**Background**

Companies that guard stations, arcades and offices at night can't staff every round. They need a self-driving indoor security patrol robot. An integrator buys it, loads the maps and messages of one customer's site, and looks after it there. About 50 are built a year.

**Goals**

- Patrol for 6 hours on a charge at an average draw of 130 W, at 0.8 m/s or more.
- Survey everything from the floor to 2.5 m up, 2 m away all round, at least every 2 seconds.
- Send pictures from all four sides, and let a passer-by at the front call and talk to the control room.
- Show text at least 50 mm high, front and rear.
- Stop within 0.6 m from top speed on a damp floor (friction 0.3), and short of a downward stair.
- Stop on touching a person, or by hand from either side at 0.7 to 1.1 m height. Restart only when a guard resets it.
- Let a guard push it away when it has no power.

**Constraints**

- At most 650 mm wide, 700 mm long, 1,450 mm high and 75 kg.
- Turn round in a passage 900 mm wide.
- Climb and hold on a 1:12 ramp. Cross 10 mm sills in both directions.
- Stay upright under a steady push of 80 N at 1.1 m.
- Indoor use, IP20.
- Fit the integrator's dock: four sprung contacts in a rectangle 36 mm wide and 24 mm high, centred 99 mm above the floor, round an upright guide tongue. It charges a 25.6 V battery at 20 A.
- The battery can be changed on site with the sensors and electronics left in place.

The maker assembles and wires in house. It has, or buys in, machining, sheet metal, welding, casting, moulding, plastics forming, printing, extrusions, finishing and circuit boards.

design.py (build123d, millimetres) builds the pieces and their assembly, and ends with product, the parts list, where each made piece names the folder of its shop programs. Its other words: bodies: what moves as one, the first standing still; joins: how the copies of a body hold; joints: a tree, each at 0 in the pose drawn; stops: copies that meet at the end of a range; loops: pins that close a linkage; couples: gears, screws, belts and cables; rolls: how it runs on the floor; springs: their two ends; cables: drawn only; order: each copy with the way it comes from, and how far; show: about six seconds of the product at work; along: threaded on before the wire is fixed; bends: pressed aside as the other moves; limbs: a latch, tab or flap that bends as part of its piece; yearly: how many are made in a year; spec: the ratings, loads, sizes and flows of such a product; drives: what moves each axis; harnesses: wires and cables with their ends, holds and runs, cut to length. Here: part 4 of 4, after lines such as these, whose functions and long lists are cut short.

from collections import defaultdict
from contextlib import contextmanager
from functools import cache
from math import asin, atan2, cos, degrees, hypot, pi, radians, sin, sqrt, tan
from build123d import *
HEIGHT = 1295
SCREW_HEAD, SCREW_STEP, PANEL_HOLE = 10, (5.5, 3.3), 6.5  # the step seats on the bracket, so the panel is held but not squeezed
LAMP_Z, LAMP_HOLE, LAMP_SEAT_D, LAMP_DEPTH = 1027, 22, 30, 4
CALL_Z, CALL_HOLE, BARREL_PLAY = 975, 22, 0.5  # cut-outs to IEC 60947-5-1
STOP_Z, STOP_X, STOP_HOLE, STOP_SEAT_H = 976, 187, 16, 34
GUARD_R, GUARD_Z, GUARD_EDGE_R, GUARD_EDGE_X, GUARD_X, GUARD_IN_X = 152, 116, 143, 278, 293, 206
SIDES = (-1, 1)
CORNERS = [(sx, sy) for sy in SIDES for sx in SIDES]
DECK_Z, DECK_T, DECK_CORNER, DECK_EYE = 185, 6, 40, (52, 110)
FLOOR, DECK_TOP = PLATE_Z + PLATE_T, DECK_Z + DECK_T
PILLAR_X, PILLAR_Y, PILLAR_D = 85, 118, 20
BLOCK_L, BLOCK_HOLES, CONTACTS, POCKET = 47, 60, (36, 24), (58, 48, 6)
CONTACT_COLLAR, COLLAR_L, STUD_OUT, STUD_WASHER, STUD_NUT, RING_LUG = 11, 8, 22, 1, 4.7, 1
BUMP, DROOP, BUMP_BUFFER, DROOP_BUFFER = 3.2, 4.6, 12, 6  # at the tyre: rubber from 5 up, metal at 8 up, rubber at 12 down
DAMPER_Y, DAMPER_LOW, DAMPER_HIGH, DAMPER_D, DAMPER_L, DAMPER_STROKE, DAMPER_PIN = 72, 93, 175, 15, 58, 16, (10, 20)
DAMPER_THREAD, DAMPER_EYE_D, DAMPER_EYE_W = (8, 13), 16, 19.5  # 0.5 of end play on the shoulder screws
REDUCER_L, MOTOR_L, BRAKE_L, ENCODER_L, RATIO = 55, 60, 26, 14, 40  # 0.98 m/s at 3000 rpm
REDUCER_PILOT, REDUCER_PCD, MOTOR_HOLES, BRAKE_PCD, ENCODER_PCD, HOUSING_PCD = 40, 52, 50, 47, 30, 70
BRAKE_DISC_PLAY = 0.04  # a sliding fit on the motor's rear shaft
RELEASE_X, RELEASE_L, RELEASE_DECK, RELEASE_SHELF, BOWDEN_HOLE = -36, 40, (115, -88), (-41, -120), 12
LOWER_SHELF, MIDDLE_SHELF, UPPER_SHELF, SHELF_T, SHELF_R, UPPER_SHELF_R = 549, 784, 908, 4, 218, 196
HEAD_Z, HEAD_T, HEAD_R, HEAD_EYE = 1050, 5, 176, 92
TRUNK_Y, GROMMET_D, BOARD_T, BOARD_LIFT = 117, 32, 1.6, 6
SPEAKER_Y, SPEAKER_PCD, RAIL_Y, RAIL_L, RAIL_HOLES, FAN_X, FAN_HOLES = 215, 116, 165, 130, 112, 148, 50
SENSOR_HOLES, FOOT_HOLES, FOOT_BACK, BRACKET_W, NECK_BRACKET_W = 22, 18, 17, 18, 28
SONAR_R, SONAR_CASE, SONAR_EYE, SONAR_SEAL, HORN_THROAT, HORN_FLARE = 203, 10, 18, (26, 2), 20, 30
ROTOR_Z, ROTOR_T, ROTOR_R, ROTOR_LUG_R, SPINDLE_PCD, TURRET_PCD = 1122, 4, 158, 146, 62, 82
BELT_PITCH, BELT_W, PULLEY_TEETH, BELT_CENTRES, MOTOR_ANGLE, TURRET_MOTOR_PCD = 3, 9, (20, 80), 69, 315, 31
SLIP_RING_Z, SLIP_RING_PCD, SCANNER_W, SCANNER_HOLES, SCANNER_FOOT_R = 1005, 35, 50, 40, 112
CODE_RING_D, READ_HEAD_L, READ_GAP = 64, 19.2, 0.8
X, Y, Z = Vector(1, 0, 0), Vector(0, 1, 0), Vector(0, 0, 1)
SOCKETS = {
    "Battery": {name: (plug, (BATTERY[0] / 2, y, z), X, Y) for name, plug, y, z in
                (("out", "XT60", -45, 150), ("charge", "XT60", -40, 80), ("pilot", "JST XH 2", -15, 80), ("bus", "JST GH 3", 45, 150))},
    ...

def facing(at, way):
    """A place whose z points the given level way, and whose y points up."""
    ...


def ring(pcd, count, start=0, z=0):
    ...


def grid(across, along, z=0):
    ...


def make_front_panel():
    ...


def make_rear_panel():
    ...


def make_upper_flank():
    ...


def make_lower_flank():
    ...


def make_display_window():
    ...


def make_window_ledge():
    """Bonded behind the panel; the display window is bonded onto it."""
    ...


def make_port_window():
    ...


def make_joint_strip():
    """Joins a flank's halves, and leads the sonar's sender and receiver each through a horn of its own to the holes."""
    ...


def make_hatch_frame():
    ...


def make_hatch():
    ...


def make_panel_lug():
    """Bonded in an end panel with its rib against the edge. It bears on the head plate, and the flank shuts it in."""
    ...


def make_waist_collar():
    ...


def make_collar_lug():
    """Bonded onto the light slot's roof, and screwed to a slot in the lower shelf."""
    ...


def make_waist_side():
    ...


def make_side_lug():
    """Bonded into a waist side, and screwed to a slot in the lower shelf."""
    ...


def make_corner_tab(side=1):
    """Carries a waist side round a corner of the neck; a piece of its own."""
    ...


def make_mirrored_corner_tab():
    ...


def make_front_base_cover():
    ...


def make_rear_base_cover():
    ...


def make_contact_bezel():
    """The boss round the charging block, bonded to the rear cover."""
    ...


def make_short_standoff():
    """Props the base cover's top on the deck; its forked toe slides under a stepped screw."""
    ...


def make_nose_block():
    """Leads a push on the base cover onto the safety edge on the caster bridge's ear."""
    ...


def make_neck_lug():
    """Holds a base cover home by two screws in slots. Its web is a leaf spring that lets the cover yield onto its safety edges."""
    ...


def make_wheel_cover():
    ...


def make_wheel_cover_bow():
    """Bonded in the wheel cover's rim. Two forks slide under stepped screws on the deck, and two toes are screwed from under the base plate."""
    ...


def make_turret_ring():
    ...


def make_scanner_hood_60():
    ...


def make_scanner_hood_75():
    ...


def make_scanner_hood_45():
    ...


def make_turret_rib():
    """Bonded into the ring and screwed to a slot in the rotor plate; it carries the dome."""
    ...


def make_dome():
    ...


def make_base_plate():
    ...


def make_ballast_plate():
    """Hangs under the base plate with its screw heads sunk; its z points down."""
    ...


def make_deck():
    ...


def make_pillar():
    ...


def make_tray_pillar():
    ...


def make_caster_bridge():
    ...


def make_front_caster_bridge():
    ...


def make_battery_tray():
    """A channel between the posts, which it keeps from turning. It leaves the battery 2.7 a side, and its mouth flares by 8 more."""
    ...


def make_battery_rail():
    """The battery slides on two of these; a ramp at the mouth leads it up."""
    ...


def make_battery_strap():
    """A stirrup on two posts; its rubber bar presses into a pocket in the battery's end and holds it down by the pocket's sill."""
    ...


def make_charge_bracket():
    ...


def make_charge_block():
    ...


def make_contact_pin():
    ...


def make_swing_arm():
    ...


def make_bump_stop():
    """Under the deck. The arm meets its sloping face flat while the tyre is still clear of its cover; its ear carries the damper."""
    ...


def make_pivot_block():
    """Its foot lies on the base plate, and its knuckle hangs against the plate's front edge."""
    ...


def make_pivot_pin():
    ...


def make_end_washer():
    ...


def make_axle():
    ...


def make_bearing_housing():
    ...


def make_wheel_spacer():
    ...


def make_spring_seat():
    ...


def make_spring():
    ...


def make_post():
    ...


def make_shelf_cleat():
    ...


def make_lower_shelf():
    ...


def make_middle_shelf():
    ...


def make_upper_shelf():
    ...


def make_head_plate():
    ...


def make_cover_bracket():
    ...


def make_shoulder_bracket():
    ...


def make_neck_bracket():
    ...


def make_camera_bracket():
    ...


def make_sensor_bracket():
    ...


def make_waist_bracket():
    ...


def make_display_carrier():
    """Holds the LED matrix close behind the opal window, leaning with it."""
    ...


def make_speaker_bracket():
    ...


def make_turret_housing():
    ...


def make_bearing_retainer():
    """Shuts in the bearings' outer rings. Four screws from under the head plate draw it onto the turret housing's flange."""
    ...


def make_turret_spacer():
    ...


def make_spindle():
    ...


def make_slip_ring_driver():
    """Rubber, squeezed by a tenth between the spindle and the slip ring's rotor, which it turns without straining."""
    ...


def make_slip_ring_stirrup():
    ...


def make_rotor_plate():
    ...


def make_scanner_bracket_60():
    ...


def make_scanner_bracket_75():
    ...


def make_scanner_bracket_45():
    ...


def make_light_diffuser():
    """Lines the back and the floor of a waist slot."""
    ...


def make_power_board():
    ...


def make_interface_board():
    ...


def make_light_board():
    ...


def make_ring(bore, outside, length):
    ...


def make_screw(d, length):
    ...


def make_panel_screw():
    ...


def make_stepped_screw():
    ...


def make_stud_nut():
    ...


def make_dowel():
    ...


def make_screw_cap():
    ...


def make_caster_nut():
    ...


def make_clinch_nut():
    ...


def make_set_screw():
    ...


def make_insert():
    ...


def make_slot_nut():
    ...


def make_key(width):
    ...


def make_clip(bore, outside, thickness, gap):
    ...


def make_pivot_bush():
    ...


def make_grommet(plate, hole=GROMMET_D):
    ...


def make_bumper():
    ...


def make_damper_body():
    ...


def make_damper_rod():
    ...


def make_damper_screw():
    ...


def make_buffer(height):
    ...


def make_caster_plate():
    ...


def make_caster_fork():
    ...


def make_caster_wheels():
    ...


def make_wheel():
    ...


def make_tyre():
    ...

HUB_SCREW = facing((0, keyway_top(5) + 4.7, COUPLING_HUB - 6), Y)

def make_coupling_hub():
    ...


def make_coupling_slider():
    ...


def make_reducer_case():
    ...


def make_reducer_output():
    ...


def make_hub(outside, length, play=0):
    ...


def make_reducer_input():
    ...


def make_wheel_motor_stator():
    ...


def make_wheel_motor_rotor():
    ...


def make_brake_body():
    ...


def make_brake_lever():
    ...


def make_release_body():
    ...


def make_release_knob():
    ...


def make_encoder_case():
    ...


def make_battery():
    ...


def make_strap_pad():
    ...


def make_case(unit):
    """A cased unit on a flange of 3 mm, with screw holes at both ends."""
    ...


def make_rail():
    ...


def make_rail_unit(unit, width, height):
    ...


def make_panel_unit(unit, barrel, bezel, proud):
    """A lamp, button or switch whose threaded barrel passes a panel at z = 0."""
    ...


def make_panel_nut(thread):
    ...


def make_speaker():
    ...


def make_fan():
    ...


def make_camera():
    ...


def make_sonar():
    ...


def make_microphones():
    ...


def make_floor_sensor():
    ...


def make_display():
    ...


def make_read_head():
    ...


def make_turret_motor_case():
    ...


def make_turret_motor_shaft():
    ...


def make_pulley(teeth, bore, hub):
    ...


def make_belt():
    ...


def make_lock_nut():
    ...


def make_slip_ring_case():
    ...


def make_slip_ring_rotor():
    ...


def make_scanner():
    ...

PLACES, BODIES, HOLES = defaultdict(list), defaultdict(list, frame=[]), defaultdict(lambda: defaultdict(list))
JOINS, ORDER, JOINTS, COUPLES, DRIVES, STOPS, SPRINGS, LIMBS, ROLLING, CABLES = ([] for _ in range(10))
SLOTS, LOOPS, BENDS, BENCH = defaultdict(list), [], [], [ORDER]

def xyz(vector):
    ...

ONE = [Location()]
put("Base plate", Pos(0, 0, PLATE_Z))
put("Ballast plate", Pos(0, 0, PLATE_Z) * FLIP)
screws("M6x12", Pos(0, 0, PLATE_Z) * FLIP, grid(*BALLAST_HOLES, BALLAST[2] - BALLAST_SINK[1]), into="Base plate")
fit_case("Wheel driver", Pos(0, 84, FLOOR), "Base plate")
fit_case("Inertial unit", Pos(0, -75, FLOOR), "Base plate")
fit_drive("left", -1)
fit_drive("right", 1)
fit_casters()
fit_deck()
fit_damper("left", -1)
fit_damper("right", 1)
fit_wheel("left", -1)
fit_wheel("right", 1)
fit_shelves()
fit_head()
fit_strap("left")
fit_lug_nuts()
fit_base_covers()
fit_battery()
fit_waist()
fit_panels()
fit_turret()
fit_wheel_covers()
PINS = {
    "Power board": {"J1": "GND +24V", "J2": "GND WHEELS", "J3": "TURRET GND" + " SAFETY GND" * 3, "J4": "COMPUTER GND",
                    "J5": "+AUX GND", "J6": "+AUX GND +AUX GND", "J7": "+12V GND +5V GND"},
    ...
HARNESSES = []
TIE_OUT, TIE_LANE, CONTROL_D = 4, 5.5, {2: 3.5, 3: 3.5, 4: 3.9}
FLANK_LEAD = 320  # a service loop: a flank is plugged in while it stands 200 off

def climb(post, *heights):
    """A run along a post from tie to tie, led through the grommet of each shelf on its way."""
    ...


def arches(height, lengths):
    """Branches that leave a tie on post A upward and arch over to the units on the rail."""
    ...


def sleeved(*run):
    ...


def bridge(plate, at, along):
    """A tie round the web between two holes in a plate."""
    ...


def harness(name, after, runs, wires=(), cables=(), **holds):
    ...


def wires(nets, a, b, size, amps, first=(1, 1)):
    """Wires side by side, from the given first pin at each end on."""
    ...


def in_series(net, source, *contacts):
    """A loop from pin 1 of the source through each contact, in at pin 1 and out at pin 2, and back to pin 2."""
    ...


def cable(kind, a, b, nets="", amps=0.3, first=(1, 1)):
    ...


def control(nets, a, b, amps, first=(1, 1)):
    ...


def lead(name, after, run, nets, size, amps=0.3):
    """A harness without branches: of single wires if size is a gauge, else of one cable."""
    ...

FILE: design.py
USB, LAN, CAN = "USB cable", "Cat6 slim patch cable", "3x0.14 screened twisted cable"
QUADRATURE, SCANNER_LINK = "+5V A B INDEX GND", "+12V GND TXP TXN RXP RXN"


def wire_base():
    for k, (hand, side) in enumerate(zip(("Left", "Right"), SIDES), 1):
        driver, motor, after = f"Wheel driver-1:phases {k}", f"Wheel motor stator-{k}:phases", "@right drive"
        harness(f"{hand} motor", after, [sleeved(driver, 95, [side * 55, 88, 142], motor)],
                wires("U V W", driver, motor, "AWG18 silicone", 6) + wires("+5V HALL1 HALL2 HALL3 GND", driver, motor, "AWG26 silicone", 0.02, (4, 4)))
        lead(f"{hand} brake", after, [f"Wheel driver-1:brake {k}", 110, [side * 33, 85, 138], f"Brake body-{k}:coil"], "+24V BRAKE", "AWG24 silicone")
        lead(f"{hand} encoder", after, [f"Wheel driver-1:encoder {k}", 115, [side * 15, 80, 138], f"Encoder case-{k}:signal"], QUADRATURE, "AWG28 silicone", 0.05)
    pins, charge, pilot = [f"Contact pin-{k}:stud" for k in (3, 4, 1, 2)], "Battery-1:charge", "Battery-1:pilot"
    harness("Charging", "@left strap",
            [*[[pin, length, "floor"] for pin, length in zip(pins, (165, 160, 150, 145))],
             sleeved("floor", 220, [57, -113, DECK_Z], *climb("c", 250, 320)), ["c320", 155, [135, -85, 368], charge], ["c320", 175, [140, -88, 360], pilot]],
            wires("+CHARGE", pins[0], charge, "AWG12 silicone", 20, (1, 2)) + wires("GND", pins[1], charge, "AWG12 silicone", 20)
            + wires("PILOT", pins[2], pilot, "AWG24", 0.05) + wires("DOCKED", pins[3], pilot, "AWG24", 0.05, (1, 2)),
            floor=bridge("Base plate", (CONTACTS[0] / 2, -PILLAR_Y, FLOOR + 5), Y))  # its holes keep off the loaded tongue


def wire_supplies():
    battery, breaker, power = "Battery-1:out", "Breaker-1:poles", "Power board-1:J"
    harness("Battery", "@lower shelf", [[battery, 145, [130, -88, 450], *climb("c", 505, 610), 135, [60, -100, 636], power + "1"], ["c610", 135, breaker]],
            wires("+PACK", battery, breaker, "AWG12 silicone", 16, (2, 1)) + wires("+24V", breaker, power + "1", "AWG12 silicone", 16, (2, 2))
            + wires("GND", battery, power + "1", "AWG12 silicone", 16))
    lead("Amplifier", "@lower shelf", [power + "5", 130, "Amplifier-1:supply"], "+AUX GND", "AWG22", 0.7)
    lead("Speaker", "@lower shelf", ["Amplifier-1:out", 150, [-125, -85, 590], "D615", 80, "d690", 130, "Speaker-1:coil"], "SOUND RETURN", "AWG22", 1)
    wheels, enable, turret, stopped = "Wheel driver-1:supply", "Wheel driver-1:enable", "Turret driver-1:supply", "Computer-1:stopped"
    (poles, middle, mirror, coil), (poles_2, switched, mirror_2, coil_2) = ([f"Contactor-{k}:{socket}" for socket in SOCKETS["Contactor"]] for k in (1, 2))
    relay, outputs, reset, loop = (f"Safety relay-1:{socket}" for socket in SOCKETS["Safety relay"])
    left, right, button, release = (f"{copy}:contacts" for copy in ("Stop button-1", "Stop button-2", "Reset button-1", "Release body-1"))
    edges, edge_runs, edge_ties = [f"Bumper-{k + 1}:contacts" for k in range(len(CORNERS))], [], {}
    for k, (edge, place) in enumerate(zip(edges, PLACES["Bumper"]), 1):
        sx, sy = (1 if v > 0 else -1 for v in tuple(place.position)[:2])
        edge_ties[f"pillar {k}"] = {"tie": f"Pillar-{CORNERS.index((sx, sy)) + 1}", "at": [sx * PILLAR_X, sy * (PILLAR_Y + PILLAR_D / 2 + TIE_OUT), 135], "along": xyz(Z)}
        edge_runs.append(sleeved("deck", 235, [sx * (DECK_EYE[0] - 4), sy * (DECK_EYE[1] - 6), DECK_Z], f"pillar {k}", 150 if sy < 0 else 165, [sx * 100, sy * 205, 128], edge))
    chain = [loop, right, left, release, *edges, loop]
    channels = [control(f"STOP{k}A STOP{k}B", a, b, 0.05, (1 if a == loop else 3, 3 if b == loop else 1)) for k, (a, b) in enumerate(zip(chain, chain[1:]))]
    harness("Drive supply", "@upper shelf",
            [sleeved(wheels, 215, [56, 112, DECK_Z], *climb("A", 255, 375, 495, 610, 655, 695, 735, 850, 955)), [enable, 215, [44, 110, DECK_Z], "A255"],
             sleeved("A255", 180, "deck"), *edge_runs, ["A610", 115, power + "2"], ["A610", 140, power + "3"],
             ["A655", 90, poles_2], ["A655", 105, coil_2], ["A655", 115, mirror_2], ["A655", 135, switched],
             *arches(695, {poles: 180, coil: 190, mirror: 195, middle: 200}), *arches(735, {relay: 220, outputs: 225, reset: 230, loop: 240}),
             sleeved("A610", 155, [115, 100, 578], "side", 180, [122, -120, 565], "controls"), ["controls", 85, button], ["controls", 150, release],
             ["A850", 130, stopped], ["A955", 125, turret],
             ["A955", FLANK_LEAD, right], ["A955", 140, [62, 72, 1035], "front", 105, "left", FLANK_LEAD, left]],
            wires("GND", power + "2", wheels, "AWG14 silicone", 10) + wires("WHEELS", power + "2", poles, "AWG14 silicone", 10, (2, 1))
            + wires("WHEELS2", middle, poles_2, "AWG14 silicone", 10) + wires("+WHEELS", switched, wheels, "AWG14 silicone", 10, (1, 2))
            + wires("TURRET", power + "3", poles, "AWG22", 1, (1, 2)) + wires("TURRET2", middle, poles_2, "AWG22", 1, (2, 2))
            + wires("+TURRET", switched, turret, "AWG22", 1, (2, 1)) + wires("GND", power + "3", turret, "AWG22", 1, (2, 2))
            + wires("SAFETY GND SAFETY", power + "3", relay, "AWG24", 0.13, (3, 1)) + wires("SAFETY", power + "3", outputs, "AWG24", 0.13, (7, 1))
            + wires("+COIL1", relay, coil, "AWG24", 0.13, (4, 1)) + wires("GND", coil, power + "3", "AWG24", 0.13, (2, 6))
            + wires("+COIL2", outputs, coil_2, "AWG24", 0.13, (2, 1)) + wires("GND", coil_2, power + "3", "AWG24", 0.13, (2, 8))
            + in_series("RESET", reset, mirror, mirror_2, button),
            [control("+ENABLE ENABLE", outputs, enable, 0.02, (3, 1)), control("+STOPPED STOPPED", reset, stopped, 0.01, (3, 1)), *channels],
            front=bridge("Head plate", (20, 66, HEAD_Z - 2), X), left=bridge("Head plate", (-80, 52, HEAD_Z - 2), X),
            side=bridge("Lower shelf", (122, 0, LOWER_SHELF + 5), Y), controls=bridge("Lower shelf", (90, -152, LOWER_SHELF + 5), X),
            deck=bridge("Deck", (0, 0, DECK_TOP + 4), Y), **edge_ties)
    computer, switch, router, interface = "Computer-1:supply", "Network switch-1:supply", "Router-1:supply", "Interface board-1:J1"
    harness("Supply", "@upper shelf",
            [[power + "7", 140, [-62, -100, 610], "D655"], [power + "6", 152, [-60, -101, 610], "D655"], [power + "4", 155, [-58, -103, 610], "D655"],
             sleeved(*climb("D", 655, 735, 830, 955)),
             ["D830", 120, computer], ["D955", 160, interface], ["D955", 110, switch], ["D955", 125, router]],
            wires("COMPUTER GND", power + "4", computer, "AWG20", 2) + wires("+AUX GND", power + "6", switch, "AWG22", 0.2)
            + wires("+AUX GND", power + "6", router, "AWG22", 0.4, (3, 1)) + wires("+12V GND +5V GND", power + "7", interface, "AWG20", 2.6))


def wire_signals():
    for name, post, ref, turn, near, far, reach in (("Front", "B", "J2", 1, 2, 1, 105), ("Rear", "C", "J3", -1, 1, 2, 160)):
        header, tie = f"Interface board-1:{ref}", (post + "{}").format
        units = {f"Light board-{near}:J1": 2, f"Fan-{far}:supply": 2, f"Lamp-{near}:supply": 2, f"Lamp-{far + 2}:supply": 2, f"Display-{near}:supply": 2,
                 f"Display-{near}:data": 2, f"Sonar-{far}:signal": 4, f"Floor sensor-{2 * near}:signal": 3, f"Floor sensor-{2 * near - 1}:signal": 3}
        light, fan, lamp, side_lamp, display, text, sonar, floor, far_floor = units
        singles, jacketed, pin = [], [], 0
        for unit, count in units.items():
            nets = " ".join(PINS["Interface board"][ref].split()[pin:pin + count])
            if unit in (fan, lamp, display, text):
                singles += wires(nets, header, unit, *(("AWG24", 1.2) if unit == display else ("AWG26", 0.1)), (pin + 1, 1))
            else:
                jacketed.append(control(nets.replace(" ", ">+12V ") if unit == light else nets, header, unit, 0.1, (pin + 1, 1)))
            pin += count
        harness(f"{name} signals", "@upper shelf",
                [sleeved(*climb(post, 510, 625, 735, 830, 865, 945), reach, header), [floor, 92, tie(510)], [light, 120, tie(510)], [far_floor, 135, "across", 120, tie(510)],
                 [fan, 110, tie(830)], [sonar, 175, tie(865)], [display, 172, tie(865)], [text, 158, tie(865)],
                 [header, reach + 35, [-62 * turn, 100 * turn, 970], tie(1005), 160, lamp], [tie(1005), FLANK_LEAD, side_lamp]], singles, jacketed,
                across=bridge("Lower shelf", (0, turn * 110, LOWER_SHELF - SHELF_T - 2), X))
    lead("Call button", "@upper shelf", ["Interface board-1:J4", 175, "Call button-1:contacts"], PINS["Interface board"]["J4"], "4x0.14 control cable", 0.05)


def wire_data():
    port, camera, switch = "Computer-1:{}".format, "Camera-{}:signal".format, "Network switch-1:port {}".format
    driver, battery = "Wheel driver-1:bus", "Battery-1:bus"
    harness("Wheel bus", "@middle shelf",
            [[driver, 230, [-33, 152, 112], [-54, 114, DECK_Z], *climb("b", 265, 375, 495, 610, 720), 150, [-76, 112, MIDDLE_SHELF], port("wheel bus")],
             [battery, 140, [130, 88, 450], "a480", 195, [0, 104, 515], "b495"], ["b720", 165, [-77, 122, MIDDLE_SHELF], port("battery bus")]],
            cables=[cable(CAN, unit, port(bus), "CANH CANL GND", 0.05) for unit, bus in ((driver, "wheel bus"), (battery, "battery bus"))])
    inertial, line = "Inertial unit-1:usb", "Amplifier-1:line"
    harness("Lower data", "@middle shelf",
            [[inertial, 220, [-46, -107, DECK_Z], *climb("d", 270, 380, 490, 595, 670, 730), 140, port("rear 0")], ["d730", 125, port("line")], [line, 165, "d670"]],
            cables=[cable(USB, inertial, port("rear 0")), cable("screened audio cable", line, port("line"), amps=0.01)])
    lead("Router", "@upper shelf", ["Router-1:lan", 205, [-60, -60, 995], switch(0)], "", LAN)
    microphones, head, encoder, bus, serial = "Microphones-1:signal", "Read head-1:signal", "Turret driver-1:encoder", "Turret driver-1:bus", "Interface board-1:J5"
    harness("Front data", "@head",
            [[camera(2), 100, "eye"], [camera(3), 75, "eye"], [camera(4), 100, "eye"], [head, 100, "eye", 125, *climb("a", 955, 865)], ["eye", 205, encoder],
             [microphones, 165, "a955"], [bus, 195, "a955"], [serial, 115, "a955"], ["a865", 80, port("turret bus")], ["a865", 95, port("serial")],
             *[["a865", 160 - 20 * k, port(f"front {k}")] for k in range(4)]],
            cables=[*[cable(USB, unit, port(f"front {k}")) for k, unit in enumerate((camera(2), camera(3), camera(4), microphones))],
                    cable("5x0.14 screened cable", head, encoder, QUADRATURE, 0.05), cable(CAN, bus, port("turret bus"), "CANH CANL GND", 0.05),
                    cable(CAN, serial, port("serial"), PINS["Interface board"]["J5"], 0.01)],
            eye={"at": [0, HEAD_EYE, HEAD_Z - 15], "along": xyz(Z)})
    harness("Rear data", "@head", [[camera(5), 240, [-HEAD_EYE, 0, HEAD_Z], *climb("d", 950, 865), 120, port("rear 1")],
                                   [camera(6), 210, [0, -HEAD_EYE, HEAD_Z], "d950"], ["d865", 140, port("rear 2")]],
            cables=[cable(USB, camera(5), port("rear 1")), cable(USB, camera(6), port("rear 2"))])
    harness("Right data", "@head", [[camera(1), 245, [HEAD_EYE, 0, HEAD_Z], *climb("c", 955, 860), 100, port("rear 3")], [switch(2), 110, "c955"], ["c860", 85, port("lan")]],
            cables=[cable(USB, camera(1), port("rear 3")), cable(LAN, switch(2), port("lan"))])


def wire_turret():
    lead("Turret motor", "@head", ["Turret driver-1:motor", 100, "Turret motor case-1:phases"], "U V W +5V HALL1 HALL2 HALL3 GND", "AWG24", 1)
    stator, supply, switch = "Slip ring case-1:lead", "Interface board-1:J6", "Network switch-1:port 1"
    harness("Slip ring", "@head", [[stator, 23, "fork", 65, supply], {"via": ["fork", 150, switch], "cover": "twisted"}],
            wires("SCANNERS GND", stator, supply, "AWG26 PTFE", 1) + wires("TXP TXN RXP", stator, switch, "AWG26 PTFE", 0.02, (3, 1))
            + wires("RXN", stator, switch, "AWG26 PTFE", 0.02, (6, 6)),  # 100BASE-TX: pins 1, 2, 3 and 6
            fork={"at": [0, 0, SLIP_RING_Z - 22], "along": xyz(Z)})
    lead("Slip ring rotor", "@turret", ["Slip ring rotor-1:lead", 150, [0, 0, ROTOR_Z + 20], "Scanner hub-1:ring"], SCANNER_LINK, "AWG26 PTFE", 1)
    HARNESSES[-1]["ends"]["Scanner hub-1:ring"]["fitted_in_place"] = True
    for k, length in enumerate((165, 145, 250)):
        lead(f"Scanner {k + 1}", "@turret", [f"Scanner-{k + 1}:lead", length, f"Scanner hub-1:scanner {k}"], SCANNER_LINK, "6x0.08 screened twisted cable")


wire_base()
wire_supplies()
wire_signals()
wire_data()
wire_turret()

# ---------------------------------------------------------------- parts list

WHITE, BLACK, ALUMINIUM, ZINC = "#f2f1ec plastic", "#0c0c0e plastic", "aluminium", "zinc steel"
MADE = {
    ("ABS", WHITE): ["Front panel", "Rear panel", "Upper flank", "Lower flank", "Waist collar", "Waist side", "Front base cover", "Rear base cover", "Dome"],
    ("ABS", BLACK): ["Wheel cover", "Turret ring"],
    ("PA12", "#f2f1ec paint"): ["Corner tab", "Mirrored corner tab", "Hatch frame", "Hatch", "Contact bezel"],
    ("PA12", "#0c0c0e paint"): ["Scanner hood 45", "Scanner hood 60", "Scanner hood 75"],
    ("PA12", "white plastic"): ["Joint strip", "Window ledge", "Panel lug", "Collar lug", "Side lug", "Turret rib",
                                "Short standoff", "Nose block", "Neck lug", "Wheel cover bow", "Display carrier"],
    ("acrylic", "#b4c4ff plastic"): ["Display window"],
    ("acrylic", "#2f86ff plastic"): ["Light diffuser"],
    ("acrylic", BLACK): ["Port window"],
    ("acetal (POM)", BLACK): ["Charge block", "Battery rail"],
    ("rubber NBR", "black rubber"): ["Slip ring driver"],
    ("aluminium 6061-T6", ALUMINIUM): ["Base plate", "Deck", "Pillar", "Swing arm", "Pivot block", "Bearing housing", "Spring seat", "Shelf cleat", "Lower shelf",
                                       "Middle shelf", "Upper shelf", "Head plate", "Turret housing", "Turret spacer", "Spindle", "Rotor plate",
                                       "Tray pillar", "Bump stop"],
    ("aluminium 6063-T6", ALUMINIUM): ["Post"],
    ("steel S500MC", "black paint"): ["Caster bridge", "Front caster bridge"],
    ("mild steel S235", ZINC): ["Ballast plate", "End washer", "Charge bracket", "Cover bracket", "Shoulder bracket", "Neck bracket", "Bearing retainer"],
    ("steel DC01", ZINC): ["Battery tray", "Battery strap", "Camera bracket", "Sensor bracket",
                           "Waist bracket", "Slip ring stirrup", "Scanner bracket 45", "Scanner bracket 60", "Scanner bracket 75"],
    ("steel DC01", "black paint"): ["Speaker bracket"],
    ("steel C45", "blackened steel"): ["Axle", "Pivot pin", "Wheel spacer"],
    ("spring steel", "blackened steel"): ["Spring"],
    ("brass C360", "nickel"): ["Contact pin"],
    ("FR4", "green plastic"): ["Power board", "Interface board", "Light board"],
}


def thread(d, pitch, low, high, places=ONE, male=False):
    return [{"male": male, "d": d, "pitch": pitch, "from": xyz((at * Pos(0, 0, low)).position), "to": xyz((at * Pos(0, 0, high)).position)} for at in places]


def bought(name, grams, finish, material, threads=None, **more):
    return {"bought": name, "grams": grams, "finish": finish, "material": material, **({"threads": threads} if threads else {}), **more}


CASTER = "twin-wheel swivel castor 75 mm, polyurethane, 80 kg, plate 60 x 60, holes 48 x 48"
REDUCER = "planetary gearbox 60 mm, two stages, 40:1, 18 N m, shaft 14 with key and lip seal"
MOTOR = "brushless motor 24 V 100 W, 0.32 N m, 3000 rpm, Hall sensors, rear shaft"
BRAKE = "spring-applied brake 24 V 6 W, 0.16 N m, with hand release lever"  # 51 N at each tyre: 0.3 m from full speed, with all casters down
WHEEL_UNIT = "drive wheel 250 x 45, crowned non-marking rubber tread of 65 Shore A on an aluminium centre, bore 20 H7 with keyway"
RELEASE = "key-locked pull knob for a Bowden cable, 22 mm, stroke 18, with two NC contacts, 30 V 1 A, that its first 3 mm force open"
DAMPER = f"hydraulic damper 15 mm, stroke 16, eyes {DAMPER_PIN[0]} x {DAMPER_EYE_W}, 800 N, 15 N s/mm extending and 3 N s/mm closing"
ENCODER = "incremental encoder 1024 lines, 5 V, bore 8"
GEARMOTOR = "brushless gear motor 24 V 15 W, 14:1, 0.4 N m, 240 rpm"
SLIP_RING = "capsule slip ring 22 mm, 6 ways, 2 A, 100BASE-TX"
THIN_BEARING = "ball bearing 6808-2RS, 40 x 52 x 7"
SENSOR_THREADS = thread(3, 0.5, 0, 8, grid(SENSOR_HOLES, 0))
BOUGHT = {
    **{name: {"bought": "ISO4762 " + name.split()[1]} for name in PLACES if name.startswith("Screw")},
    "Panel screw": {"bought": "ISO7380 M4x8", "finish": "steel"},
    "Stepped screw": bought("stepped pan-head screw M4 x 5, step 5.5 x 3.3, head 10, with nylon patch", 2, "steel", "stainless steel 304",
                            thread(4, 0.7, -SCREW_STEP[1], -SCREW_STEP[1] - 5, male=True)),
    "Stud nut": {"bought": "ISO4032 M5"},
    "Stud washer": {"bought": "ISO7089 M5"},
    "Dowel": {"bought": "ISO2338 4x20"},
    "Screw cap": bought("snap-in screw cap 14 mm", 0.3, WHITE, "LDPE"),
    "Set screw": {"bought": "ISO4026 M4x5"},
    "Caster nut": {"bought": "ISO7040 M6"},
    "Clinch nut": {"bought": "CLINCH M4"},
    "Slot washer": {"bought": "ISO7089 M4"},
    "Strap pad": bought("EPDM rubber bar 20 x 20, 90 long", 42, "black rubber", "rubber EPDM"),
    "Bumper": bought("safety edge for 5 mm plate, 11 x 18, 40 long, two NC contacts, 30 V 0.5 A, that open at 0.8 mm and 15 N", 9, "black rubber", "rubber EPDM"),
    "Damper body": bought(DAMPER, 60, "black paint", "steel"),
    "Damper rod": bought(DAMPER, 27, "steel", "steel"),
    "Damper screw": bought("shoulder screw ISO 7379, 10 x 20, M8", 27, "blackened steel", "steel",
                           thread(DAMPER_THREAD[0], 1.25, -DAMPER_PIN[1], -DAMPER_PIN[1] - DAMPER_THREAD[1], male=True)),
    "Sonar seal": bought("self-adhesive foam ring 18 x 26 x 3", 0.2, "black rubber", "foam"),  # drawn squeezed by a third
    "Insert": {"bought": "INSERT M4x8"},
    "Standoff 8": {"bought": "STANDOFF M3x8"},
    "Standoff 10": {"bought": "STANDOFF M3x10"},
    "Pivot clip": {"bought": "DIN6799 12"},
    "Bearing 6004 inner": {"bought": "BEARING 6004"},
    "Bearing 6004 outer": {"bought": "BEARING 6004"},
    "Bearing 6808 inner": bought(THIN_BEARING, 14, "steel", "bearing steel 100Cr6"),
    "Bearing 6808 outer": bought(THIN_BEARING, 19, "steel", "bearing steel 100Cr6"),
    "Slot nut": bought("T-slot nut M5, slot 6, with spring ball", 3, ZINC, "steel", thread(5, 0.8, -0.3, -5.2)),
    "Key 5": bought("parallel key DIN 6885 A 5x5x16", 3, "steel", "steel C45"),
    "Key 6": bought("parallel key DIN 6885 A 6x6x16", 4, "steel", "steel C45"),
    "Circlip 42": bought("circlip DIN 472 42x1.75", 6, "blackened steel", "spring steel", flexible=True),
    "Wave spring": bought("wave spring washer 40.5 x 45, free 6, 60 N at 4", 3, "steel", "spring steel"),
    "Lock nut": bought("self-locking bearing nut KM8, M40x1.5", 85, "steel", "steel", thread(40, 1.5, 0, 9)),
    "Pivot bush": bought("flanged plain bush 16 x 18 x 17, bronze", 9, "bronze", "sintered bronze"),
    **{f"Grommet {t}": bought(f"cable grommet for a {GROMMET_D} mm hole in {t} mm plate", 3, "black rubber", "rubber EPDM") for t in (SHELF_T, HEAD_T, DECK_T)},
    **{f"Small grommet {t}": bought(f"cable grommet for a {BOWDEN_HOLE} mm hole in {t} mm plate", 1, "black rubber", "rubber EPDM") for t in (SHELF_T, DECK_T)},
    **{name: bought(f"rubber buffer 15 x {height} with M4 stud", 4, "black rubber", "rubber", thread(4, 0.7, 0, -6, male=True))
       for name, height in (("Bump buffer", BUMP_BUFFER), ("Droop buffer", DROOP_BUFFER))},
    "Caster plate": bought(CASTER, 140, ZINC, "steel"),
    "Caster fork": bought(CASTER, 130, "black paint", "zinc"),
    "Caster wheels": bought(CASTER, 160, "dark grey plastic", "PA6"),
    "Wheel": bought(WHEEL_UNIT, 1140, ALUMINIUM, "aluminium"),
    "Tyre": bought(WHEEL_UNIT, 880, "dark grey plastic", "rubber NR"),
    "Coupling hub": bought("hub of an Oldham coupling 32 x 42, 30 N m, bore 14 with keyway", 80, "blackened steel", "steel C45", thread(4, 0.7, -4.7, 2, [HUB_SCREW])),
    "Coupling slider": bought("slider of an Oldham coupling 32 x 42, for 0.5 of offset", 30, "bronze", "phosphor bronze"),
    "Reducer case": bought(REDUCER, 720, ALUMINIUM, "steel",
                           thread(5, 0.8, 0, -11, ring(REDUCER_PCD, 4, 45)) + thread(4, 0.7, 0, 10, grid(MOTOR_HOLES, MOTOR_HOLES, -REDUCER_L))),
    "Reducer output": bought(REDUCER, 250, "steel", "steel"),
    "Reducer input": bought(REDUCER, 45, "steel", "steel"),
    "Wheel motor stator": bought(MOTOR, 620, "black paint", "steel", thread(3, 0.5, 0, 8, ring(BRAKE_PCD, 3, 60, -MOTOR_L))),
    "Wheel motor rotor": bought(MOTOR, 230, "steel", "steel"),
    "Brake lever": bought(BRAKE, 35, ZINC, "steel"),
    "Brake body": bought(BRAKE, 295, ZINC, "steel", thread(3, 0.5, 0, 8, ring(ENCODER_PCD, 2, 90, -BRAKE_L))),
    "Brake disc": bought(BRAKE, 35, "steel", "steel"),
    "Encoder case": bought(ENCODER, 18, BLACK, "PC"),
    "Encoder disc": bought(ENCODER, 4, ALUMINIUM, "aluminium"),
    "Battery": bought("LiFePO4 battery pack 25.6 V 40 Ah with BMS protection, thermistor, 25 A fuse, switched charge port, CAN and two handles", 13000, "#27466e plastic", "ABS"),
    "Wheel driver": bought("two-channel brushless motor driver 18 to 36 V, 2 x 15 A peak, inrush limiter, ramp and current limits, safe enable input, regulated brake outputs, CAN", 450, "black paint", "aluminium"),
    "Inertial unit": bought("six-axis inertial sensor, USB, 5 V 0.3 W", 30, "red paint", "aluminium"),
    "Amplifier": bought("audio amplifier 12 V 8 W", 110, "black paint", "aluminium"),
    "Computer": bought("fanless computer 9 to 36 V 45 W with CAN, USB, Ethernet and a contact input", 1500, "dark grey paint", "aluminium"),
    "Network switch": bought("Ethernet switch 12 V 2 W", 210, "blue paint", "steel"),
    "Router": bought("LTE and Wi-Fi router 12 V 5 W with inner aerials", 190, "grey plastic", "ABS"),
    "Turret driver": bought("brushless motor driver 18 to 36 V 3 A, CAN", 90, "black paint", "aluminium"),
    "Scanner hub": bought("embedded four-port Ethernet switch with power pass-through, 12 V 1 W", 35, "blue plastic", "ABS"),
    "Rail": bought(f"DIN rail 35 x 7.5, {RAIL_L} long", 43, ZINC, "steel"),
    "Safety relay": bought("two-channel safety relay 24 V 2 W, monitored manual reset, three volt-free safety outputs, signal contact, DIN rail clip", 170, "yellow plastic", "PA6"),
    "Contactor": bought("two-pole DC contactor 25 A, screw clamps for 6 mm2, coil 24 V 3 W with suppressor, with mirror contact and DIN rail clip", 230, "grey plastic", "PA6"),
    "Breaker": bought("key-operated main switch with 20 A circuit breaker, 32 V DC, 22 mm, 25 A screw clamps for 6 mm2", 45, BLACK, "PA6", thread(22, 1, 0, -12, male=True)),
    "Reset button": bought("key switch 22 mm with spring return, one NO contact, 30 V 1 A", 20, "blue plastic", "PA6", thread(22, 1, 0, -12, male=True)),
    "Release body": bought(RELEASE, 45, ZINC, "zinc", thread(22, 1, 0, -12, male=True)),
    "Release knob": bought(RELEASE, 15, "yellow plastic", "steel"),
    "Lamp": bought("white LED panel lamp 12 V 0.5 W, 22 mm", 14, "white plastic", "PC", thread(22, 1, 0, -12, male=True)),
    "Call button": bought("lit push button 22 mm, 12 V", 25, "#3a6cf0 plastic", "PC", thread(22, 1, 0, -12, male=True)),
    "Stop button": bought("emergency stop button 16 mm, two NC contacts, 30 V 1 A", 22, "#b3161b plastic", "PA6", thread(16, 1, 0, -12, male=True)),
    "Panel nut M22": bought("panel nut M22x1", 2, BLACK, "PA6", thread(22, 1, 0, 4)),
    "Panel nut M16": bought("panel nut M16x1", 1, BLACK, "PA6", thread(16, 1, 0, 4)),
    "Speaker": bought("loudspeaker 100 mm, 8 ohm 8 W", 420, "black paint", "steel"),
    "Fan": bought("fan 60 x 20, 12 V 1 W", 55, BLACK, "PBT-GF30"),
    "Display": bought("flexible LED matrix display 64 x 16, pitch 4, 5 V 6 W, serial input", 90, BLACK, "FR4"),
    "Camera": bought("wide-angle USB camera 5 V 1 W", 40, BLACK, "aluminium", SENSOR_THREADS),
    "Sonar": bought("ultrasonic range sensor 5 V 0.1 W", 22, BLACK, "ABS", SENSOR_THREADS),
    "Microphones": bought("USB stereo microphone 5 V 0.2 W", 25, BLACK, "ABS", SENSOR_THREADS),
    "Floor sensor": bought("time-of-flight floor sensor 5 V 0.3 W, 1.3 m, pulse-width output", 18, BLACK, "ABS", SENSOR_THREADS),
    "Read head": bought("magnetic encoder read head 5 V, 8192 counts and index", 20, "grey plastic", "zinc", SENSOR_THREADS),
    "Code ring": bought("magnetic code ring 50 x 64 x 8", 55, "dark grey paint", "steel"),
    "Turret motor case": bought(GEARMOTOR, 300, "steel", "steel", thread(4, 0.7, 0, -8, ring(TURRET_MOTOR_PCD, 4, 45))),
    "Turret motor shaft": bought(GEARMOTOR, 12, "steel", "steel"),
    "Small pulley": bought("timing pulley S3M 20 teeth, bore 6", 12, ALUMINIUM, "aluminium", thread(4, 0.7, 3, 8, [facing((0, 0, 14.5), X)])),
    "Large pulley": bought("timing pulley S3M 80 teeth, bore 43", 100, ALUMINIUM, "aluminium", thread(4, 0.7, 21.5, 28, [facing((0, 0, 14.5), X)])),
    "Belt": bought("timing belt S3M 300 x 9", 6, "black rubber", "rubber"),
    "Slip ring case": bought(SLIP_RING, 30, BLACK, "PC"),
    "Slip ring rotor": bought(SLIP_RING, 8, BLACK, "PC"),
    "Scanner": bought("planar laser scanner, 270 degrees, 20 m, Ethernet, 12 V 3.6 W", 130, BLACK, "aluminium", thread(3, 0.5, 0, 8, grid(SCANNER_HOLES, SCANNER_HOLES))),
}


def copies(name, piece):
    return [place * piece for place in PLACES[name]]


if __name__ == "__main__":
    assembly = Compound(children=[
        *copies("Base plate", make_base_plate()),  # Base plate
        *copies("Ballast plate", make_ballast_plate()),  # Ballast plate
        *copies("Caster bridge", make_caster_bridge()),  # Caster bridge
        *copies("Front caster bridge", make_front_caster_bridge()),  # Front caster bridge
        *copies("Bumper", make_bumper()),  # Bumper
        *copies("Caster plate", make_caster_plate()),  # Caster plate
        *copies("Caster fork", make_caster_fork()),  # Caster fork
        *copies("Caster wheels", make_caster_wheels()),  # Caster wheels
        *copies("Caster nut", make_caster_nut()),  # Caster nut
        *copies("Charge block", make_charge_block()),  # Charge block
        *copies("Contact pin", make_contact_pin()),  # Contact pin
        *copies("Stud washer", make_ring(5.3, 10, STUD_WASHER)),  # Stud washer
        *copies("Stud nut", make_stud_nut()),  # Stud nut
        *copies("Charge bracket", make_charge_bracket()),  # Charge bracket
        *copies("Wheel driver", make_case("Wheel driver")),  # Wheel driver
        *copies("Inertial unit", make_case("Inertial unit")),  # Inertial unit
        *copies("Droop buffer", make_buffer(DROOP_BUFFER)),  # Droop buffer
        *copies("Swing arm", make_swing_arm()),  # Swing arm
        *copies("Pivot pin", make_pivot_pin()),  # Pivot pin
        *copies("End washer", make_end_washer()),  # End washer
        *copies("Spring seat", make_spring_seat()),  # Spring seat
        *copies("Reducer case", make_reducer_case()),  # Reducer case
        *copies("Reducer output", make_reducer_output()),  # Reducer output
        *copies("Reducer input", make_reducer_input()),  # Reducer input
        *copies("Wheel motor stator", make_wheel_motor_stator()),  # Wheel motor stator
        *copies("Wheel motor rotor", make_wheel_motor_rotor()),  # Wheel motor rotor
        *copies("Brake body", make_brake_body()),  # Brake body
        *copies("Brake lever", make_brake_lever()),  # Brake lever
        *copies("Brake disc", make_hub(38, 6, BRAKE_DISC_PLAY)),  # Brake disc
        *copies("Encoder case", make_encoder_case()),  # Encoder case
        *copies("Encoder disc", make_hub(22, 5)),  # Encoder disc
        *copies("Bearing housing", make_bearing_housing()),  # Bearing housing
        *copies("Axle", make_axle()),  # Axle
        *copies("Bearing 6004 inner", make_ring(20, 27, 12)),  # Bearing 6004 inner
        *copies("Bearing 6004 outer", make_ring(27.1, 42, 12)),  # Bearing 6004 outer
        *copies("Key 5", make_key(5)),  # Key 5
        *copies("Coupling hub", make_coupling_hub()),  # Coupling hub
        *copies("Coupling slider", make_coupling_slider()),  # Coupling slider
        *copies("Set screw", make_set_screw()),  # Set screw
        *copies("Circlip 42", make_clip(37, 44.5, 1.75, 8)),  # Circlip 42
        *copies("Wheel spacer", make_wheel_spacer()),  # Wheel spacer
        *copies("Key 6", make_key(6)),  # Key 6
        *copies("Wheel", make_wheel()),  # Wheel
        *copies("Tyre", make_tyre()),  # Tyre
        *copies("Pivot block", make_pivot_block()),  # Pivot block
        *copies("Pivot bush", make_pivot_bush()),  # Pivot bush
        *copies("Pivot clip", make_clip(12, 23, 1.3, 10.5)),  # Pivot clip
        *copies("Spring", make_spring()),  # Spring
        *copies("Pillar", make_pillar()),  # Pillar
        *copies("Deck", make_deck()),  # Deck
        *copies("Bump buffer", make_buffer(BUMP_BUFFER)),  # Bump buffer
        *copies("Bump stop", make_bump_stop()),  # Bump stop
        *copies("Damper body", make_damper_body()),  # Damper body
        *copies("Damper rod", make_damper_rod()),  # Damper rod
        *copies("Damper screw", make_damper_screw()),  # Damper screw
        *copies("Post", make_post()),  # Post
        *copies("Grommet 6", make_grommet(DECK_T)),  # Grommet 6
        *copies("Small grommet 6", make_grommet(DECK_T, BOWDEN_HOLE)),  # Small grommet 6
        *copies("Tray pillar", make_tray_pillar()),  # Tray pillar
        *copies("Battery tray", make_battery_tray()),  # Battery tray
        *copies("Battery rail", make_battery_rail()),  # Battery rail
        *copies("Neck bracket", make_neck_bracket()),  # Neck bracket
        *copies("Slot nut", make_slot_nut()),  # Slot nut
        *copies("Shelf cleat", make_shelf_cleat()),  # Shelf cleat
        *copies("Dowel", make_dowel()),  # Dowel
        *copies("Lower shelf", make_lower_shelf()),  # Lower shelf
        *copies("Grommet 4", make_grommet(SHELF_T)),  # Grommet 4
        *copies("Small grommet 4", make_grommet(SHELF_T, BOWDEN_HOLE)),  # Small grommet 4
        *copies("Standoff 10", make_ring(3, 4.2, 10)),  # Standoff 10
        *copies("Power board", make_power_board()),  # Power board
        *copies("Cover bracket", make_cover_bracket()),  # Cover bracket
        *copies("Waist bracket", make_waist_bracket()),  # Waist bracket
        *copies("Standoff 8", make_ring(3, 4.2, 8)),  # Standoff 8
        *copies("Light board", make_light_board()),  # Light board
        *copies("Floor sensor", make_floor_sensor()),  # Floor sensor
        *copies("Rail", make_rail()),  # Rail
        *copies("Safety relay", make_rail_unit("Safety relay", 22.5, 80)),  # Safety relay
        *copies("Contactor", make_rail_unit("Contactor", 36, 66)),  # Contactor
        *copies("Amplifier", make_case("Amplifier")),  # Amplifier
        *copies("Speaker bracket", make_speaker_bracket()),  # Speaker bracket
        *copies("Clinch nut", make_clinch_nut()),  # Clinch nut
        *copies("Breaker", make_panel_unit("Breaker", 22, 30, 3)),  # Breaker
        *copies("Reset button", make_panel_unit("Reset button", 22, 27, 3)),  # Reset button
        *copies("Release body", make_release_body()),  # Release body
        *copies("Release knob", make_release_knob()),  # Release knob
        *copies("Panel nut M22", make_panel_nut(22)),  # Panel nut M22
        *copies("Speaker", make_speaker()),  # Speaker
        *copies("Middle shelf", make_middle_shelf()),  # Middle shelf
        *copies("Computer", make_case("Computer")),  # Computer
        *copies("Fan", make_fan()),  # Fan
        *copies("Sonar", make_sonar()),  # Sonar
        *copies("Sonar seal", make_ring(SONAR_EYE, *SONAR_SEAL)),  # Sonar seal
        *copies("Sensor bracket", make_sensor_bracket()),  # Sensor bracket
        *copies("Display", make_display()),  # Display
        *copies("Display carrier", make_display_carrier()),  # Display carrier
        *copies("Upper shelf", make_upper_shelf()),  # Upper shelf
        *copies("Interface board", make_interface_board()),  # Interface board
        *copies("Network switch", make_case("Network switch")),  # Network switch
        *copies("Router", make_case("Router")),  # Router
        *copies("Turret driver", make_case("Turret driver")),  # Turret driver
        *copies("Microphones", make_microphones()),  # Microphones
        *copies("Head plate", make_head_plate()),  # Head plate
        *copies("Grommet 5", make_grommet(HEAD_T)),  # Grommet 5
        *copies("Turret housing", make_turret_housing()),  # Turret housing
        *copies("Bearing 6808 inner", make_ring(40, 45, 7)),  # Bearing 6808 inner
        *copies("Bearing 6808 outer", make_ring(45.1, 52, 7)),  # Bearing 6808 outer
        *copies("Turret spacer", make_turret_spacer()),  # Turret spacer
        *copies("Bearing retainer", make_bearing_retainer()),  # Bearing retainer
        *copies("Turret motor case", make_turret_motor_case()),  # Turret motor case
        *copies("Turret motor shaft", make_turret_motor_shaft()),  # Turret motor shaft
        *copies("Slot washer", make_ring(4.3, 9, 0.8)),  # Slot washer
        *copies("Spindle", make_spindle()),  # Spindle
        *copies("Code ring", make_ring(50, CODE_RING_D, 8)),  # Code ring
        *copies("Large pulley", make_pulley(PULLEY_TEETH[1], 43, 56)),  # Large pulley
        *copies("Slip ring driver", make_slip_ring_driver()),  # Slip ring driver
        *copies("Wave spring", make_ring(40.5, 45, 4)),  # Wave spring
        *copies("Lock nut", make_lock_nut()),  # Lock nut
        *copies("Small pulley", make_pulley(PULLEY_TEETH[0], 6, 16)),  # Small pulley
        *copies("Belt", make_belt()),  # Belt
        *copies("Slip ring stirrup", make_slip_ring_stirrup()),  # Slip ring stirrup
        *copies("Slip ring case", make_slip_ring_case()),  # Slip ring case
        *copies("Slip ring rotor", make_slip_ring_rotor()),  # Slip ring rotor
        *copies("Read head", make_read_head()),  # Read head
        *copies("Camera bracket", make_camera_bracket()),  # Camera bracket
        *copies("Camera", make_camera()),  # Camera
        *copies("Shoulder bracket", make_shoulder_bracket()),  # Shoulder bracket
        *copies("Battery", make_battery()),  # Battery
        *copies("Battery strap", make_battery_strap()),  # Battery strap
        *copies("Strap pad", make_strap_pad()),  # Strap pad
        *copies("Wheel cover", make_wheel_cover()),  # Wheel cover

        *copies("Wheel cover bow", make_wheel_cover_bow()),  # Wheel cover bow
        *copies("Rear base cover", make_rear_base_cover()),  # Rear base cover
        *copies("Contact bezel", make_contact_bezel()),  # Contact bezel
        *copies("Short standoff", make_short_standoff()),  # Short standoff
        *copies("Nose block", make_nose_block()),  # Nose block
        *copies("Neck lug", make_neck_lug()),  # Neck lug
        *copies("Insert", make_insert()),  # Insert
        *copies("Front base cover", make_front_base_cover()),  # Front base cover
        *copies("Waist side", make_waist_side()),  # Waist side
        *copies("Mirrored corner tab", make_mirrored_corner_tab()),  # Mirrored corner tab
        *copies("Corner tab", make_corner_tab()),  # Corner tab
        *copies("Side lug", make_side_lug()),  # Side lug
        *copies("Panel screw", make_panel_screw()),  # Panel screw
        *copies("Stepped screw", make_stepped_screw()),  # Stepped screw
        *copies("Waist collar", make_waist_collar()),  # Waist collar
        *copies("Light diffuser", make_light_diffuser()),  # Light diffuser
        *copies("Collar lug", make_collar_lug()),  # Collar lug
        *copies("Rear panel", make_rear_panel()),  # Rear panel
        *copies("Window ledge", make_window_ledge()),  # Window ledge
        *copies("Display window", make_display_window()),  # Display window
        *copies("Panel lug", make_panel_lug()),  # Panel lug
        *copies("Lamp", make_panel_unit("Lamp", LAMP_HOLE, 27, 3)),  # Lamp
        *copies("Hatch frame", make_hatch_frame()),  # Hatch frame
        *copies("Hatch", make_hatch()),  # Hatch
        *copies("Front panel", make_front_panel()),  # Front panel
        *copies("Call button", make_panel_unit("Call button", CALL_HOLE, 34, 3)),  # Call button
        *copies("Port window", make_port_window()),  # Port window
        *copies("Lower flank", make_lower_flank()),  # Lower flank
        *copies("Joint strip", make_joint_strip()),  # Joint strip
        *copies("Upper flank", make_upper_flank()),  # Upper flank
        *copies("Stop button", make_panel_unit("Stop button", STOP_HOLE, 21, 3)),  # Stop button
        *copies("Panel nut M16", make_panel_nut(16)),  # Panel nut M16
        *copies("Turret ring", make_turret_ring()),  # Turret ring
        *copies("Turret rib", make_turret_rib()),  # Turret rib
        *copies("Scanner hood 60", make_scanner_hood_60()),  # Scanner hood 60
        *copies("Scanner bracket 60", make_scanner_bracket_60()),  # Scanner bracket 60
        *copies("Scanner", make_scanner()),  # Scanner
        *copies("Scanner hood 75", make_scanner_hood_75()),  # Scanner hood 75
        *copies("Scanner bracket 75", make_scanner_bracket_75()),  # Scanner bracket 75
        *copies("Scanner hood 45", make_scanner_hood_45()),  # Scanner hood 45
        *copies("Scanner bracket 45", make_scanner_bracket_45()),  # Scanner bracket 45
        *copies("Rotor plate", make_rotor_plate()),  # Rotor plate
        *copies("Scanner hub", make_case("Scanner hub")),  # Scanner hub
        *copies("Dome", make_dome()),  # Dome
        *copies("Screw M3x25", make_screw(3, 25)),  # Screw M3x25
        *copies("Screw M3x8", make_screw(3, 8)),  # Screw M3x8
        *copies("Screw M4x10", make_screw(4, 10)),  # Screw M4x10
        *copies("Screw M4x12", make_screw(4, 12)),  # Screw M4x12
        *copies("Screw M4x16", make_screw(4, 16)),  # Screw M4x16
        *copies("Screw M4x6", make_screw(4, 6)),  # Screw M4x6
        *copies("Screw M4x8", make_screw(4, 8)),  # Screw M4x8
        *copies("Screw M5x12", make_screw(5, 12)),  # Screw M5x12
        *copies("Screw M5x16", make_screw(5, 16)),  # Screw M5x16
        *copies("Screw M5x20", make_screw(5, 20)),  # Screw M5x20
        *copies("Screw M5x25", make_screw(5, 25)),  # Screw M5x25
        *copies("Screw M5x8", make_screw(5, 8)),  # Screw M5x8
        *copies("Screw M6x12", make_screw(6, 12)),  # Screw M6x12
        *copies("Screw M6x16", make_screw(6, 16)),  # Screw M6x16
        *copies("Screw M6x20", make_screw(6, 20)),  # Screw M6x20
        *copies("Screw M8x16", make_screw(8, 16)),  # Screw M8x16
        *copies("Screw cap", make_screw_cap()),  # Screw cap
    ])

product = {
    "name": "SEQSENSE SQ-2 security patrol robot",
    "yearly": 50,
    "pieces": {**{name: {"folder": name.lower().replace(" ", "_"), "material": material, "finish": finish}
                  for (material, finish), names in MADE.items() for name in names}, **BOUGHT},
    "bodies": BODIES,
    "joins": JOINS,
    "joints": JOINTS,
    "stops": STOPS,
    "loops": LOOPS,
    "couples": COUPLES,
    "bends": BENDS,
    "springs": SPRINGS,
    "limbs": LIMBS,
    "drives": DRIVES,
    "rolls": {"along": [0, 1, 0], "wheels": ROLLING},
    "cables": CABLES,
    "harnesses": HARNESSES,
    "order": ORDER,
    "show": [{"light": True, "seconds": 0.5},
             {"move": {"turret": 180}, "seconds": 1, "steady": True},
             {"move": {"roll": 900, "turret": 630}, "seconds": 2.5, "steady": True},
             {"move": {"roll": 0, "turret": 1080}, "seconds": 2.5, "steady": True}],
    "spec": {"size": [2 * GUARD_X, None, HEIGHT], "grams": 69700, "volts": 25.6, "watts": 130, "run_hours": 6, "ip": 20},
}
